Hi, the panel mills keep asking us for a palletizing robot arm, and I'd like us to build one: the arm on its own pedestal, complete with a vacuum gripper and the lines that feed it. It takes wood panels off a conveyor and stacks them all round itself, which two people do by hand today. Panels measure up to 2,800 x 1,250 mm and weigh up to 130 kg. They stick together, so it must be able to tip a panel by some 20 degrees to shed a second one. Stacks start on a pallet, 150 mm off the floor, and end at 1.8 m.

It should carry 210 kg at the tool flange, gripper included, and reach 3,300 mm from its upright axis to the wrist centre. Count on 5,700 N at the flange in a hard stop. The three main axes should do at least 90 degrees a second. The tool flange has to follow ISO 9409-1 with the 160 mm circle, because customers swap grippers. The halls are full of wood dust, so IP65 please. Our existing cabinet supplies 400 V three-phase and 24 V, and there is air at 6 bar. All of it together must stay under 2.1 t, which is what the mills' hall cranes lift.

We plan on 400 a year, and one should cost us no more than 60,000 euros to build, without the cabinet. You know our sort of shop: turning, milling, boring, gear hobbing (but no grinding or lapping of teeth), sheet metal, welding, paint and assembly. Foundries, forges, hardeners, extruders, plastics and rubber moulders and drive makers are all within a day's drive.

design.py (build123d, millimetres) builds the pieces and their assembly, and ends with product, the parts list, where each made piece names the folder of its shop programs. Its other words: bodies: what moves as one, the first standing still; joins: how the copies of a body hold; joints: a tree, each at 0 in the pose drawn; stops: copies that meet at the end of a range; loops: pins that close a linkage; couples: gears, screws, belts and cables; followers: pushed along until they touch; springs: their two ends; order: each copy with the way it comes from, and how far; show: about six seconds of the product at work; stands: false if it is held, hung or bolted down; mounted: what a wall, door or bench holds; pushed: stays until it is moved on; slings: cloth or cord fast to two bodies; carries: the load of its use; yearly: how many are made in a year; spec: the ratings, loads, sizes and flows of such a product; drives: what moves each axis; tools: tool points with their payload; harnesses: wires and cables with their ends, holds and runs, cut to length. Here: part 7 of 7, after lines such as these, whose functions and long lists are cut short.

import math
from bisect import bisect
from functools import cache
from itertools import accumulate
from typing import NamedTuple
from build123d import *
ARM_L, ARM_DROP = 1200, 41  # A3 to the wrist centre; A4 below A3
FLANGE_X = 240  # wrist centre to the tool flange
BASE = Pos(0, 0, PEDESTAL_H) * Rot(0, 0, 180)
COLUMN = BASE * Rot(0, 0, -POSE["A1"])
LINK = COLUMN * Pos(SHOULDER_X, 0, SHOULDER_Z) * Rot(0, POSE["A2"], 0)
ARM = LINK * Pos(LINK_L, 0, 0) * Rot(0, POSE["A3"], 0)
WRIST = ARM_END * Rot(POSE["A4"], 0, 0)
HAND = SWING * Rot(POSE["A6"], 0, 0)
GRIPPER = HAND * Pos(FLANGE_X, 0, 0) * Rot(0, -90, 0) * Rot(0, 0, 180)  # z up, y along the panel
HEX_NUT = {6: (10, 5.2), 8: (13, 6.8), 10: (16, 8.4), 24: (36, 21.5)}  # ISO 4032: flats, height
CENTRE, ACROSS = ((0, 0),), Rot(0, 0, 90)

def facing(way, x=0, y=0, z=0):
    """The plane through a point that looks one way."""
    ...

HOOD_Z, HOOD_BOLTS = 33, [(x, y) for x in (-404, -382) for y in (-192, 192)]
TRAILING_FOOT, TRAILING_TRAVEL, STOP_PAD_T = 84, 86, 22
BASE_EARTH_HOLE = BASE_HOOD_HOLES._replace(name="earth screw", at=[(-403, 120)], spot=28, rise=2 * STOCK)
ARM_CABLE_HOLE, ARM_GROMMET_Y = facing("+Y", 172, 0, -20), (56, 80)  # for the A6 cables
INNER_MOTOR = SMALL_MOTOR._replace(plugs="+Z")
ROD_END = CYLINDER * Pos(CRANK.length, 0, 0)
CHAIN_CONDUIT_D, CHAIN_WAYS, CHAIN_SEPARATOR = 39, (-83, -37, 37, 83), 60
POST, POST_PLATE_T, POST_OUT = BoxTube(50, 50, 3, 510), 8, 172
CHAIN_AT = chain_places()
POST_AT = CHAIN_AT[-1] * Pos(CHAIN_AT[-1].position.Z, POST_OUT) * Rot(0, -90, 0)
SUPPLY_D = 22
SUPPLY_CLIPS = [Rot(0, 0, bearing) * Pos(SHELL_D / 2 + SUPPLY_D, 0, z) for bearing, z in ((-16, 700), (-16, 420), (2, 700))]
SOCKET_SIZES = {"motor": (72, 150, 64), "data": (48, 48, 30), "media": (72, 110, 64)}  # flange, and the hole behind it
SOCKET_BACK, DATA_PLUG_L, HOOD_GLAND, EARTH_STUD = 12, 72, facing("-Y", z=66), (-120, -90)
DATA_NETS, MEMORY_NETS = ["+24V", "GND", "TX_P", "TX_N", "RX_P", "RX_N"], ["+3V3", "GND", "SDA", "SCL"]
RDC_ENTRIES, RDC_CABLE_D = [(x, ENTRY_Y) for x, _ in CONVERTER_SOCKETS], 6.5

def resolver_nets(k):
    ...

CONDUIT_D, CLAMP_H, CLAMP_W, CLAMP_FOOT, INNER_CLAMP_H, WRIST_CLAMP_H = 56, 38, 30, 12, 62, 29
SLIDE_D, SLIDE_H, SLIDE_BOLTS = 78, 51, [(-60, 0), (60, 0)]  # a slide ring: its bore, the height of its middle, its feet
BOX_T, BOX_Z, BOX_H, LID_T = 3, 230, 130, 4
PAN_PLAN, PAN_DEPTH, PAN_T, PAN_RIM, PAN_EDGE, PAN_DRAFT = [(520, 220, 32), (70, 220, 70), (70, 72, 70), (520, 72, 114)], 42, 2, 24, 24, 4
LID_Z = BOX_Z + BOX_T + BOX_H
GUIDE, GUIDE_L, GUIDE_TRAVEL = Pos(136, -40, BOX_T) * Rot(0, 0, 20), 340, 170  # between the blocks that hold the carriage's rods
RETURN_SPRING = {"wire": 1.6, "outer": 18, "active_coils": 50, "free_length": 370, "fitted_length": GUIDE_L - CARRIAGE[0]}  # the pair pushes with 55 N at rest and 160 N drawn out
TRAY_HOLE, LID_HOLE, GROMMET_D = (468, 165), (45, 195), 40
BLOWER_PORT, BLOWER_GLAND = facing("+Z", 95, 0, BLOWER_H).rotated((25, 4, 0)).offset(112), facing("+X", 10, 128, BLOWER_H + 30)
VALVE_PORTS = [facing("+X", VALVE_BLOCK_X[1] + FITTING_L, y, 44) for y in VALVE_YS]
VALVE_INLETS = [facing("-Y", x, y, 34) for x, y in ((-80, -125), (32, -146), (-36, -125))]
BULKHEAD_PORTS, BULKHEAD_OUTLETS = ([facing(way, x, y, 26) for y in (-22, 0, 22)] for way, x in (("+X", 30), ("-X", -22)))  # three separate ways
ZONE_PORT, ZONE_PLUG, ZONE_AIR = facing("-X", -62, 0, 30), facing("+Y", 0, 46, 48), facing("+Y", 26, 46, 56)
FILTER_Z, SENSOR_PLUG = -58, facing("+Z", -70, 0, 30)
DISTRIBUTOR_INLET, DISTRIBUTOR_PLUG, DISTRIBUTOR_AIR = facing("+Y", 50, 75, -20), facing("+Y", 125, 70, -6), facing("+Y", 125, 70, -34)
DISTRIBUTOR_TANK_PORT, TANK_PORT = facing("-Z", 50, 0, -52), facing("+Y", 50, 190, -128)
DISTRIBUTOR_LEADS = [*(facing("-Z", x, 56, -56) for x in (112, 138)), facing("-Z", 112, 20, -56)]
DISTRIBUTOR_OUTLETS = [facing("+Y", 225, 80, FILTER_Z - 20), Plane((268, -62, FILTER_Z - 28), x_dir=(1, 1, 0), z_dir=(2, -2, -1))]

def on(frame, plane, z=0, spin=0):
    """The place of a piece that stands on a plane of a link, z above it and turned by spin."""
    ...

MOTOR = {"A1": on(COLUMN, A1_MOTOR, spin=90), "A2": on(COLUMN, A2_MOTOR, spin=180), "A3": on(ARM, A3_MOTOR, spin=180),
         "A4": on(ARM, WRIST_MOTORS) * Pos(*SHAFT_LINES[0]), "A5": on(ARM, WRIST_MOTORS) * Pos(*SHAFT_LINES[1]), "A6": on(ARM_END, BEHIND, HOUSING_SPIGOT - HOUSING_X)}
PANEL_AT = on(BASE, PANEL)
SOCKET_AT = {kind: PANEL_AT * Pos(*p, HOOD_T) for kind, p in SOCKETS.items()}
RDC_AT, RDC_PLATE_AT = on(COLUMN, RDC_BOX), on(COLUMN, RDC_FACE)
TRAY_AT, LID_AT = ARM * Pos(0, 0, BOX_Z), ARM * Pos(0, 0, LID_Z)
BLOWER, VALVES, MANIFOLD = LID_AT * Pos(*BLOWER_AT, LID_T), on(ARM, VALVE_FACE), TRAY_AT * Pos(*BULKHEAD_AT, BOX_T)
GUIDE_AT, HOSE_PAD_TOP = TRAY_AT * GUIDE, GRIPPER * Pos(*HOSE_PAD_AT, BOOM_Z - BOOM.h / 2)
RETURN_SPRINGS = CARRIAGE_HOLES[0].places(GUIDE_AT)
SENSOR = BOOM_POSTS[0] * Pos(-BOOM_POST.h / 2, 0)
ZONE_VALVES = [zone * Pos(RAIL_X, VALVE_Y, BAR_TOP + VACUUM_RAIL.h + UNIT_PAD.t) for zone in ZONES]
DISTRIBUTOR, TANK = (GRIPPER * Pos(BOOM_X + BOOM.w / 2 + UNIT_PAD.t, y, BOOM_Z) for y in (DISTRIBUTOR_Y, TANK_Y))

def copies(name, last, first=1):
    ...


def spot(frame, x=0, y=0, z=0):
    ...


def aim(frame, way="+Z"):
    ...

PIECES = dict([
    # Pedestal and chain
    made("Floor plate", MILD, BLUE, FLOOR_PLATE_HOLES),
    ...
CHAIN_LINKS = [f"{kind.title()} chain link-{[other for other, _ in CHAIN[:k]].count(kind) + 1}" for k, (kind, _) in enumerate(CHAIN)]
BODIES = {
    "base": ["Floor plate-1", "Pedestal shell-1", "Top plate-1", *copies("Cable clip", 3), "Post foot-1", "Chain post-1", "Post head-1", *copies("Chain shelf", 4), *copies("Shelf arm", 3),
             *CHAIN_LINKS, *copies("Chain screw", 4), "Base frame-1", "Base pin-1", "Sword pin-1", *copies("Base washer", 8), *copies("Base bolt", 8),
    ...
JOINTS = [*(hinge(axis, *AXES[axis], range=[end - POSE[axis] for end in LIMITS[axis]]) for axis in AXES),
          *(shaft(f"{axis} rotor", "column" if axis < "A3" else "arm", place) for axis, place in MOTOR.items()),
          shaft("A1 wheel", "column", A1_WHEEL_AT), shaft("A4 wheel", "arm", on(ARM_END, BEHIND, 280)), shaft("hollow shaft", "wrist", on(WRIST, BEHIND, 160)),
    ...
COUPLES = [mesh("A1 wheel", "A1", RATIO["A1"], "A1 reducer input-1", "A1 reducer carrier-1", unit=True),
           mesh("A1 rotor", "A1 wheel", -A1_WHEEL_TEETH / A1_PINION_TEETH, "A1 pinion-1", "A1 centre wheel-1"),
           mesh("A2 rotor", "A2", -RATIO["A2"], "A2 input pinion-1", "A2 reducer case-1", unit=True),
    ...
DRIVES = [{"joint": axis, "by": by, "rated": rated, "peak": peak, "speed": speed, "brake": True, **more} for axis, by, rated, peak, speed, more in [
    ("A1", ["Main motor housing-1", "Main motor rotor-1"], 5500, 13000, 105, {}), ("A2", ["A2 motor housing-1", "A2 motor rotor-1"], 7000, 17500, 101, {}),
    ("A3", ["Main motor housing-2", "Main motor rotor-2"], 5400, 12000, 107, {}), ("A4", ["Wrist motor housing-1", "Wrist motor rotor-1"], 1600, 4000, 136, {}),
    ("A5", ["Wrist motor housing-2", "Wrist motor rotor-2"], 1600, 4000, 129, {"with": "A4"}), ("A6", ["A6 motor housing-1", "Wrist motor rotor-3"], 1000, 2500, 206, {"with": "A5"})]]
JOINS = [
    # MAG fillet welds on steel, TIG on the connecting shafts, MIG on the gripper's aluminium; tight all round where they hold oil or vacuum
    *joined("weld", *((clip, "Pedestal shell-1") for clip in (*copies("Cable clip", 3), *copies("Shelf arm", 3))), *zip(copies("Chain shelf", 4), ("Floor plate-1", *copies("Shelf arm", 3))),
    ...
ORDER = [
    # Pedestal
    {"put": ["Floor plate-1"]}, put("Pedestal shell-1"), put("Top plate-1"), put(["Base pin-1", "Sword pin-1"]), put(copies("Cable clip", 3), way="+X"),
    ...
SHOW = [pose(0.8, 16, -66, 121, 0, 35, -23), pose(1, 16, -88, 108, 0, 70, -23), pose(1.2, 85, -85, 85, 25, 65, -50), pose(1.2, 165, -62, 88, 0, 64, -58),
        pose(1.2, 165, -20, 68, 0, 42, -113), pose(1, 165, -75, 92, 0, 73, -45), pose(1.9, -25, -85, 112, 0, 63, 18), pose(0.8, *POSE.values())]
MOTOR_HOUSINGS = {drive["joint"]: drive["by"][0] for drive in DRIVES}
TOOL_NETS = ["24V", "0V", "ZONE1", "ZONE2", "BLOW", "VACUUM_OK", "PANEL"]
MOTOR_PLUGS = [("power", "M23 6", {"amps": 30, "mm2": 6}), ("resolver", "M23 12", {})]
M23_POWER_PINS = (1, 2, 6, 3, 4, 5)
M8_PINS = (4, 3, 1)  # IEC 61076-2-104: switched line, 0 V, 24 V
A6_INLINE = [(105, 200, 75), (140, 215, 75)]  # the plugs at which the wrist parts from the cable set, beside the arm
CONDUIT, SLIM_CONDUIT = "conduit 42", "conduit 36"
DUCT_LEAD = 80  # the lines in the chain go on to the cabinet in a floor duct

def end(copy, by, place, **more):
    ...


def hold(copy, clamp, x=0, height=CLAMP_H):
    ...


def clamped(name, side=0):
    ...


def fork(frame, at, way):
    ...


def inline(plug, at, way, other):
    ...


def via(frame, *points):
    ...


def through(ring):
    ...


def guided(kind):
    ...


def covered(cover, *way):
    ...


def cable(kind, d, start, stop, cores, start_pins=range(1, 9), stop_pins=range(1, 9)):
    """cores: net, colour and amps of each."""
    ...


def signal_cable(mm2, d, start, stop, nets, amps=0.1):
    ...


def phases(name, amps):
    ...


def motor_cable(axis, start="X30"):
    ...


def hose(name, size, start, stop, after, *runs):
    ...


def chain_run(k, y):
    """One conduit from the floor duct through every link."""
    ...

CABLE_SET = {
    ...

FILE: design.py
    "runs": [covered("braid", "X30", 185, "panel"), ["X31", 210, *via(BASE, (-380, -30, 150)), "panel"], ["mains", 175, "panel"], ["media", 210, "panel"], ["air in", 250, "panel"],
             covered("braid", "panel", 45, "base", 1450, *via(BASE, (-150, -70, 95), (-90, -260, 55), (70, -290, 50), (170, -160, 50), (90, -30, 80), (0, 0, 220), (0, 0, 400)), "column", 40, "top"),
             covered(CONDUIT, "top", 620, *via(COLUMN, (50, 20, 700), (-20, 90, 785), (-130, 170, 720)), "tail",
                     815, *via(COLUMN, (-375, 130, 560), (-415, -40, 565), (-395, -270, 490)), "rail", 76, "split"),
             covered(CONDUIT, "split", 263, "rail in", 925, *via(COLUMN, (300, -317, 330), (480, -320, 240), (660, -320, 380)), *via(LINK, (60, -335, 0)), "inside 1",
                     800, "inside 2"), covered(SLIM_CONDUIT, "inside 2", 1380, *via(LINK, (1220, -380, 0), (1330, -480, -130)), *via(ARM, (290, -300, 156)), "arm rear"),
             covered(CONDUIT, "split", 348, "rail out", 1600, *via(COLUMN, (260, -700, 330), (520, -760, 150), (700, -600, 330)), *via(LINK, (40, -485, 140)), "link foot",
                     808, *via(LINK, (700, -470, 210)), "link head"),
             covered(SLIM_CONDUIT, "link head", 1280, *via(LINK, (1220, -500, 50), (1290, -520, -200)), *via(ARM, (365, -340, 156)), "arm front"),
             covered("braid", "top", 119, *via(COLUMN, (-22, 0, 575)), "A1", 200, *via(COLUMN, (-145, 0, 545)), "box"),
             *([f"J{k}", 136, *via(RDC_PLATE_AT, (x, 3, 64)), f"entry {k}", length, "box"] for k, ((x, _), length) in enumerate(zip(RDC_ENTRIES, (150, 138, 129, 125, 129, 138, 150)), 1)),
             ["A1", 385, *via(COLUMN, (-135, 65, 605), (-50, 125, 612)), "A1 power"], ["A1", 365, *via(COLUMN, (-105, 55, 635), (-40, 105, 655)), "A1 resolver"],
             covered("braid", "top", 620, *via(COLUMN, (30, 70, 600), (150, 160, 570), (320, 170, 560)), "A2"),
             covered("braid", "arm rear", 200, *via(ARM, (275, 62, 160)), "A6", 203, "A3", 215, "A4"),
             *([start, length, f"{axis} {kind}"] for axis, start, lengths in (("A2", "A2", (215, 215)), ("A3", "A3", (220, 250)), ("A4", "A4", (170, 160)),
                                                                              ("A5", "A4", (305, 270)), ("A6", "A6", (165, 145)))
               for kind, length in zip(("power", "resolver"), lengths)),
             covered("braid", "arm front", 81, "tools"), ["tools", 180, "valves"], ["tools", 121, "air"],
             ["tools", 980, *via(ARM, (430, 130, 150), (*TRAY_HOLE, BOX_Z - PAN_DEPTH), (*TRAY_HOLE, BOX_Z + 40), (440, 165, 335), (200, 180, 340), (*LID_HOLE, LID_Z), (30, 150, 480)), "blower"]],
    "cables": [*map(motor_cable, MOTOR), *(signal_cable(0.25, RDC_CABLE_D, f"J{k}", f"A{k} resolver", resolver_nets(k)) for k in range(1, 7)), signal_cable(0.25, RDC_CABLE_D, "X31", "J7", DATA_NETS, 0.5),
               cable("4x1 robot cable 600 V", 7, "mains", "blower", phases("blower", 2), M23_POWER_PINS), signal_cable(0.5, 7, "media", "valves", TOOL_NETS, 1.5),
               {"kind": "PU hose 10x7", "d": 10, "from": "air in", "to": "air"}]}

HARNESSES = [
    CABLE_SET,
    {"name": "A6 leads", "after": "Wrist motor screw-12",
     "ends": {**{f"A6 {kind}": end(MOTOR_HOUSINGS["A6"], plug, on(MOTOR["A6"], mouth), **more) for (kind, plug, more), mouth in zip(MOTOR_PLUGS, INNER_MOTOR.sockets)},
              **{f"{kind} in": inline(plug, at, "-Z", f"Cable set.A6 {kind}") for (kind, plug, _), at in zip(MOTOR_PLUGS, A6_INLINE)}},
     "holds": {"wall": {"by": "Arm grommet-1", "after": "Arm grommet-1", **fork(on(ARM, ARM_CABLE_HOLE), (0, 0, sum(ARM_GROMMET_Y) / 2), "+Z")}, "in arm": fork(ARM, (340, 0, -ARM_DROP), "+X")},
     "runs": [["power in", 185, "wall"], ["resolver in", 180, "wall"], covered("braid", "wall", 205, *via(ARM, (240, 0, -36)), "in arm"), ["in arm", 155, "A6 power"], ["in arm", 160, "A6 resolver"]],
     "cables": [motor_cable("A6", "power in"), signal_cable(0.25, RDC_CABLE_D, "resolver in", "A6 resolver", resolver_nets(6))]},
    {"name": "Earth lead", "after": "Earth screw-1", "runs": [["stud", 185, "frame"]], "wires": [["PE", "stud.1", "frame.1", "16 mm2 green-yellow flex"]],
     "ends": {"stud": {**end("Earth stud-1", "ring M8", on(PANEL_AT, facing("-Y", *EARTH_STUD, -HEX_NUT[8][1]))), "row": aim(PANEL_AT, "-Z")},
              "frame": {**end("Earth screw-1", "ring M8", on(BASE, facing("-X", *BASE_EARTH_HOLE.at[0], HOOD_Z))), "row": aim(BASE)}}},
    {"name": "Memory link", "after": "Board screw-1", "ends": {"J8": {"board": "Converter board-1", "ref": "J8"}, "J1": {"board": "Memory board-1", "ref": "J1"}},
     "runs": [covered("twisted", "J8", 70, "J1")], "wires": [[net, f"J8.{k}", f"J1.{k}", f"AWG26 {colour}", 0.05] for k, (net, colour) in enumerate(zip(MEMORY_NETS, ("red", "black", "blue", "yellow")), 1)]},
    *(hose(f"Air line {k + 1}", "blue PU hose 12x8", (f"Valve fitting-{k + 1}", VALVES, VALVE_PORTS[k]), ("Air manifold-1", MANIFOLD, BULKHEAD_PORTS[k]), "Blower screw-1",
           ["in", 700 + 40 * k, *via(ARM, (540, y, -25 * k), (720, y + 10, 50), (730, y + 30, 220)), "out"]) for k, y in enumerate((150, 170, 190))),

    {"name": "Gripper supply", "after": "Hanger screw-8",
     "ends": {"valves": end("Valve unit-1", "M12 8", on(VALVES, VALVE_INLETS[2]), keyed="socket, where the supply has pins"),
              "blower": end("Vacuum blower-1", "fitting", on(BLOWER, BLOWER_PORT)), "suction": end("Vacuum distributor-1", "fitting", on(DISTRIBUTOR, DISTRIBUTOR_INLET)),
              **{f"air {k}": end("Air manifold-1", "fitting", on(MANIFOLD, outlet)) for k, outlet in enumerate(BULKHEAD_OUTLETS, 1)},
              **{f"blow-off {k}": end(f"Zone valve-{k}", "fitting", on(valve, ZONE_AIR)) for k, valve in enumerate(ZONE_VALVES, 1)},
              "gripper": end("Vacuum distributor-1", "M12 8", on(DISTRIBUTOR, DISTRIBUTOR_PLUG)), "blow-off 3": end("Vacuum distributor-1", "fitting", on(DISTRIBUTOR, DISTRIBUTOR_AIR))},
     "holds": {**{name: clamped(name) for name in ("tray", "carriage", "outrigger", "fork", "boom")}, "split": fork(HOSE_PAD_TOP, (0, -50, WRIST_CLAMP_H), "-Y"),
               "end": fork(DISTRIBUTOR, (130, 230, 0), (0, -2, -1))},
     "runs": [["valves", 365, *via(ARM, (330, 150, 168), (415, 170, 152), (*TRAY_HOLE, BOX_Z - PAN_DEPTH), (*TRAY_HOLE, BOX_Z)), "tray"], *([f"air {k}", length, "tray"] for k, length in enumerate((169, 175, 184), 1)),
              covered("conduit 23", "tray", 740, *via(TRAY_AT * Pos(0, 0, BOX_T + SLIDE_H), (250, 175), (110, 185), (20, 145), (-10, 65), (25, -20), (100, -48)), "carriage"),
              covered(SLIM_CONDUIT, "carriage", 2630, *through("outlet"), *guided("trumpet"), *via(WRIST, (50, -60, 400), (380, -170, 450), (520, -380, 370), (300, -420, 240)), "outrigger"),
              covered(SLIM_CONDUIT, "blower", 3290, *via(ARM, (0, -90, 680), (-20, -10, 780), (-20, 130, 740), (10, 200, 600), (90, 170, 460)), *through("lid rear"), *through("lid front"), *guided("ring"),
                      *via(WRIST, (100, 100, 280), (380, -90, 270), (300, -350, 230)), "outrigger"),
              covered("spiral", "outrigger", 720, *via(WRIST, (-130, -230, 120), (-220, -230, 70), (-170, -200, -10), (-60, -170, -10)), "fork",
                      1400, *via(GRIPPER, (60, 230, 40), (20, 480, 0), (-130, 640, 0), (-260, 480, 10)), "boom", 50, "split"),
              covered(SLIM_CONDUIT, "split", 545, "suction"), covered("conduit 29", "split", 480, *via(GRIPPER, (-200, -85, 70), (-195, -165, 145), (-250, -265, 105)), "end"),
              ["end", 130, "gripper"], ["end", 1655, *via(GRIPPER, (-250, -440, -130), (-290, -300, -150), (-290, 600, -150)), "blow-off 1"],
              ["end", 995, *via(GRIPPER, (-150, -430, -120), (200, -620, -140)), "blow-off 2"], ["end", 175, "blow-off 3"]],
     "cables": [{"kind": "black PU hose 25x19", "d": 25, "from": "blower", "to": "suction"}, signal_cable(0.5, 7, "valves", "gripper", TOOL_NETS, 1),
                *({"kind": "blue PU hose 8x6", "d": 8, "from": f"air {k}", "to": f"blow-off {k}"} for k in (1, 2, 3))]},
    *(hose(f"Zone hose {k + 1}", "white PU hose 25x19", ("Vacuum distributor-1", DISTRIBUTOR, DISTRIBUTOR_OUTLETS[k]), (f"Zone valve-{k + 1}", ZONE_VALVES[k], ZONE_PORT), "Hanger screw-8",
           covered("white conduit 36", "in", length, *via(GRIPPER, *points), "out"))
      for k, (length, points) in enumerate(((2130, [(-220, -300, -150), (-222, 200, -170), (-60, 420, -130), (200, 680, -50), (130, 950, -90)]), (540, [])))),
    hose("Tank hose", "blue PU hose 8x6", ("Vacuum distributor-1", DISTRIBUTOR, DISTRIBUTOR_TANK_PORT), ("Blow-off tank-1", TANK, TANK_PORT), "Hanger screw-8", ["in", 150, "out"]),
    *({"name": f"Zone lead {k + 1}", "after": "Hanger screw-8", "runs": [["in", length, *via(GRIPPER, *points), "out"]],
       "ends": {"in": end("Vacuum distributor-1", "M8 3", on(DISTRIBUTOR, DISTRIBUTOR_LEADS[k]), keyed="numbered sleeves"), "out": end(f"Zone valve-{k + 1}", "M8 3", on(ZONE_VALVES[k], ZONE_PLUG))},
       "cables": [cable("2x0.25 cable", 4, "in", "out", [(f"ZONE{k + 1}", "black", 0.5), ("0V", "blue", 0.5)], M8_PINS, M8_PINS)]}
      for k, (length, points) in enumerate(((1630, [(-345, -480, -185), (-335, -300, -190), (-335, 700, -190)]), (830, [(-230, -545, -160), (-100, -580, -145), (200, -720, -145)])))),
    {"name": "Sensor lead", "after": "Hanger screw-8", "runs": [["in", 940, *via(GRIPPER, (-350, -600, -165), (-460, -700, -150), (-500, -1000, -60), (-530, -1200, 10)), "out"]],
     "ends": {"in": end("Vacuum distributor-1", "M8 3", on(DISTRIBUTOR, DISTRIBUTOR_LEADS[2]), keyed="numbered sleeves"), "out": end("Panel sensor-1", "M8 3", on(SENSOR, SENSOR_PLUG))},
     "cables": [cable("3x0.25 cable", 5, "in", "out", [("PANEL", "black", 0.1), ("0V", "blue", 0.1), ("24V", "brown", 0.1)], M8_PINS, M8_PINS)]},
    {"name": "Cabinet cable", "holds": {f"clip {k}": {"by": f"Cable clip-{k}", "at": spot(clip), "along": aim(clip)} for k, clip in enumerate(SUPPLY_CLIPS[:2], 1)},
     "ends": {"X30": end("Motor socket-1", "lead", on(SOCKET_AT["motor"], HOOD_GLAND, SOCKET_SIZES["motor"][1] / 2 + 16)), "cabinet": {"by": "open", "at": [695, -410, 185], "out": [-1, 0.8, 0.3]}},
     "runs": [["X30", 490, [600, -70, 950], [555, -110, 850], "clip 1", 281, "clip 2", 540, "cabinet"]],
     "cables": [{"kind": "screened motor cable 600 V", "d": SUPPLY_D, "from": "X30", "to": "cabinet"}]},
    {"name": "Chain lines",
     "ends": {**{f"duct {k}": {"by": "open", "at": spot(CHAIN_AT[0], -DUCT_LEAD, y), "out": aim(CHAIN_AT[0], "+X")} for k, y in enumerate(CHAIN_WAYS, 1)},
              "media": end("Media socket-1", "lead", on(SOCKET_AT["media"], HOOD_GLAND, SOCKET_SIZES["media"][1] / 2 + 16)), "X31": end("Data socket-1", "lead", SOCKET_AT["data"] * Pos(0, 0, DATA_PLUG_L))},
     "holds": {**{f"{name} {k}": hold(CHAIN_LINKS[i], CHAIN_AT[i] * ACROSS, y, 0) for name, i in (("foot", 0), ("head", -1)) for k, y in enumerate(CHAIN_WAYS, 1)},
               "bundle": fork(POST_AT, (-130, -POST_OUT - 30, 400), "-X"), "clip": {"by": "Cable clip-3", **fork(SUPPLY_CLIPS[2], (0, 0, 0), "+Z")}, "plugs": fork(BASE, (-600, -40, 30), (-1, 0, 4))},
     "runs": [*(chain_run(k, y) for k, y in enumerate(CHAIN_WAYS, 1)), *([f"head {k}", length, "bundle"] for k, length in enumerate((215, 210, 220, 245), 1)),
              covered("white spiral", "bundle", 490, "clip"), covered("spiral", "clip", 305, *via(BASE, (-520, -25, -85)), "plugs"), covered("spiral", "plugs", 78, "media"), ["plugs", 340, *via(BASE, (-660, -80, 180)), "X31"]],
     "cables": [{"kind": kind, "d": d, "from": f"duct {k}", "to": plug} for k, (kind, d, plug) in enumerate((
         ("blower cable 600 V", 7, "media"), ("PU hose 10x7", 10, "media"), ("screened valve cable", 7, "media"), ("screened data cable", RDC_CABLE_D, "X31")), 1)]},
]

product = {
    "name": "Six-axis shelf-mounted robot with vacuum gripper",
    "yearly": 400,
    "pieces": PIECES,
    "bodies": BODIES,
    "joins": JOINS,
    "joints": JOINTS,
    "loops": [{"between": ["rod", "link arm"], "at": spot(ROD_END), "axis": aim(ROD_END, "+Y")}],
    "couples": COUPLES,
    "followers": [{"joint": "trail", "between": ["Trailing stop-1", "A1 reducer case-1"], "pushed": True}],
    "stops": [*({"joint": "trail", "at": s * TRAILING_TRAVEL, "between": ["Trailing stop-1", pad]} for s, pad in zip((-1, 1), copies("Stop pad", 2))),
              *({"joint": "hose return", "at": at, "between": ["Hose carriage-1", stop]} for at, stop in ((0, "Rod block-1"), (GUIDE_TRAVEL, "Carriage stop-1")))],
    "springs": [{"copy": f"Return spring-{k}", "from": ["carriage", spot(place)], "to": ["arm", spot(place, z=RETURN_SPRING["fitted_length"])]} for k, place in enumerate(RETURN_SPRINGS, 1)],
    "slings": [["Bellows-1", "cylinder", "rod"]],
    "drives": DRIVES,
    "tools": [{"on": "Tool flange-1", "at": spot(HAND, FLANGE_X), "payload_kg": 210}],  # gripper and panel together
    "carries": [{"on": ["Tool flange-1"], "newtons": 2060}],
    "harnesses": HARNESSES,
    "order": ORDER,
    "show": SHOW,
    "stands": False,
    "mounted": ["Floor plate-1", "Post foot-1"],
    "spec": {"grams": 1889000, "volts": 400, "ip": 65, "mates": [["Tool flange-1", "PCD 160"]],
             "loads": [{"on": "Tool flange-1", "newtons": 5700, "way": [0, 0, -1], "at": spot(HAND, FLANGE_X)}, {"in": "Balancer tube-1", "bar": 300}]},
}
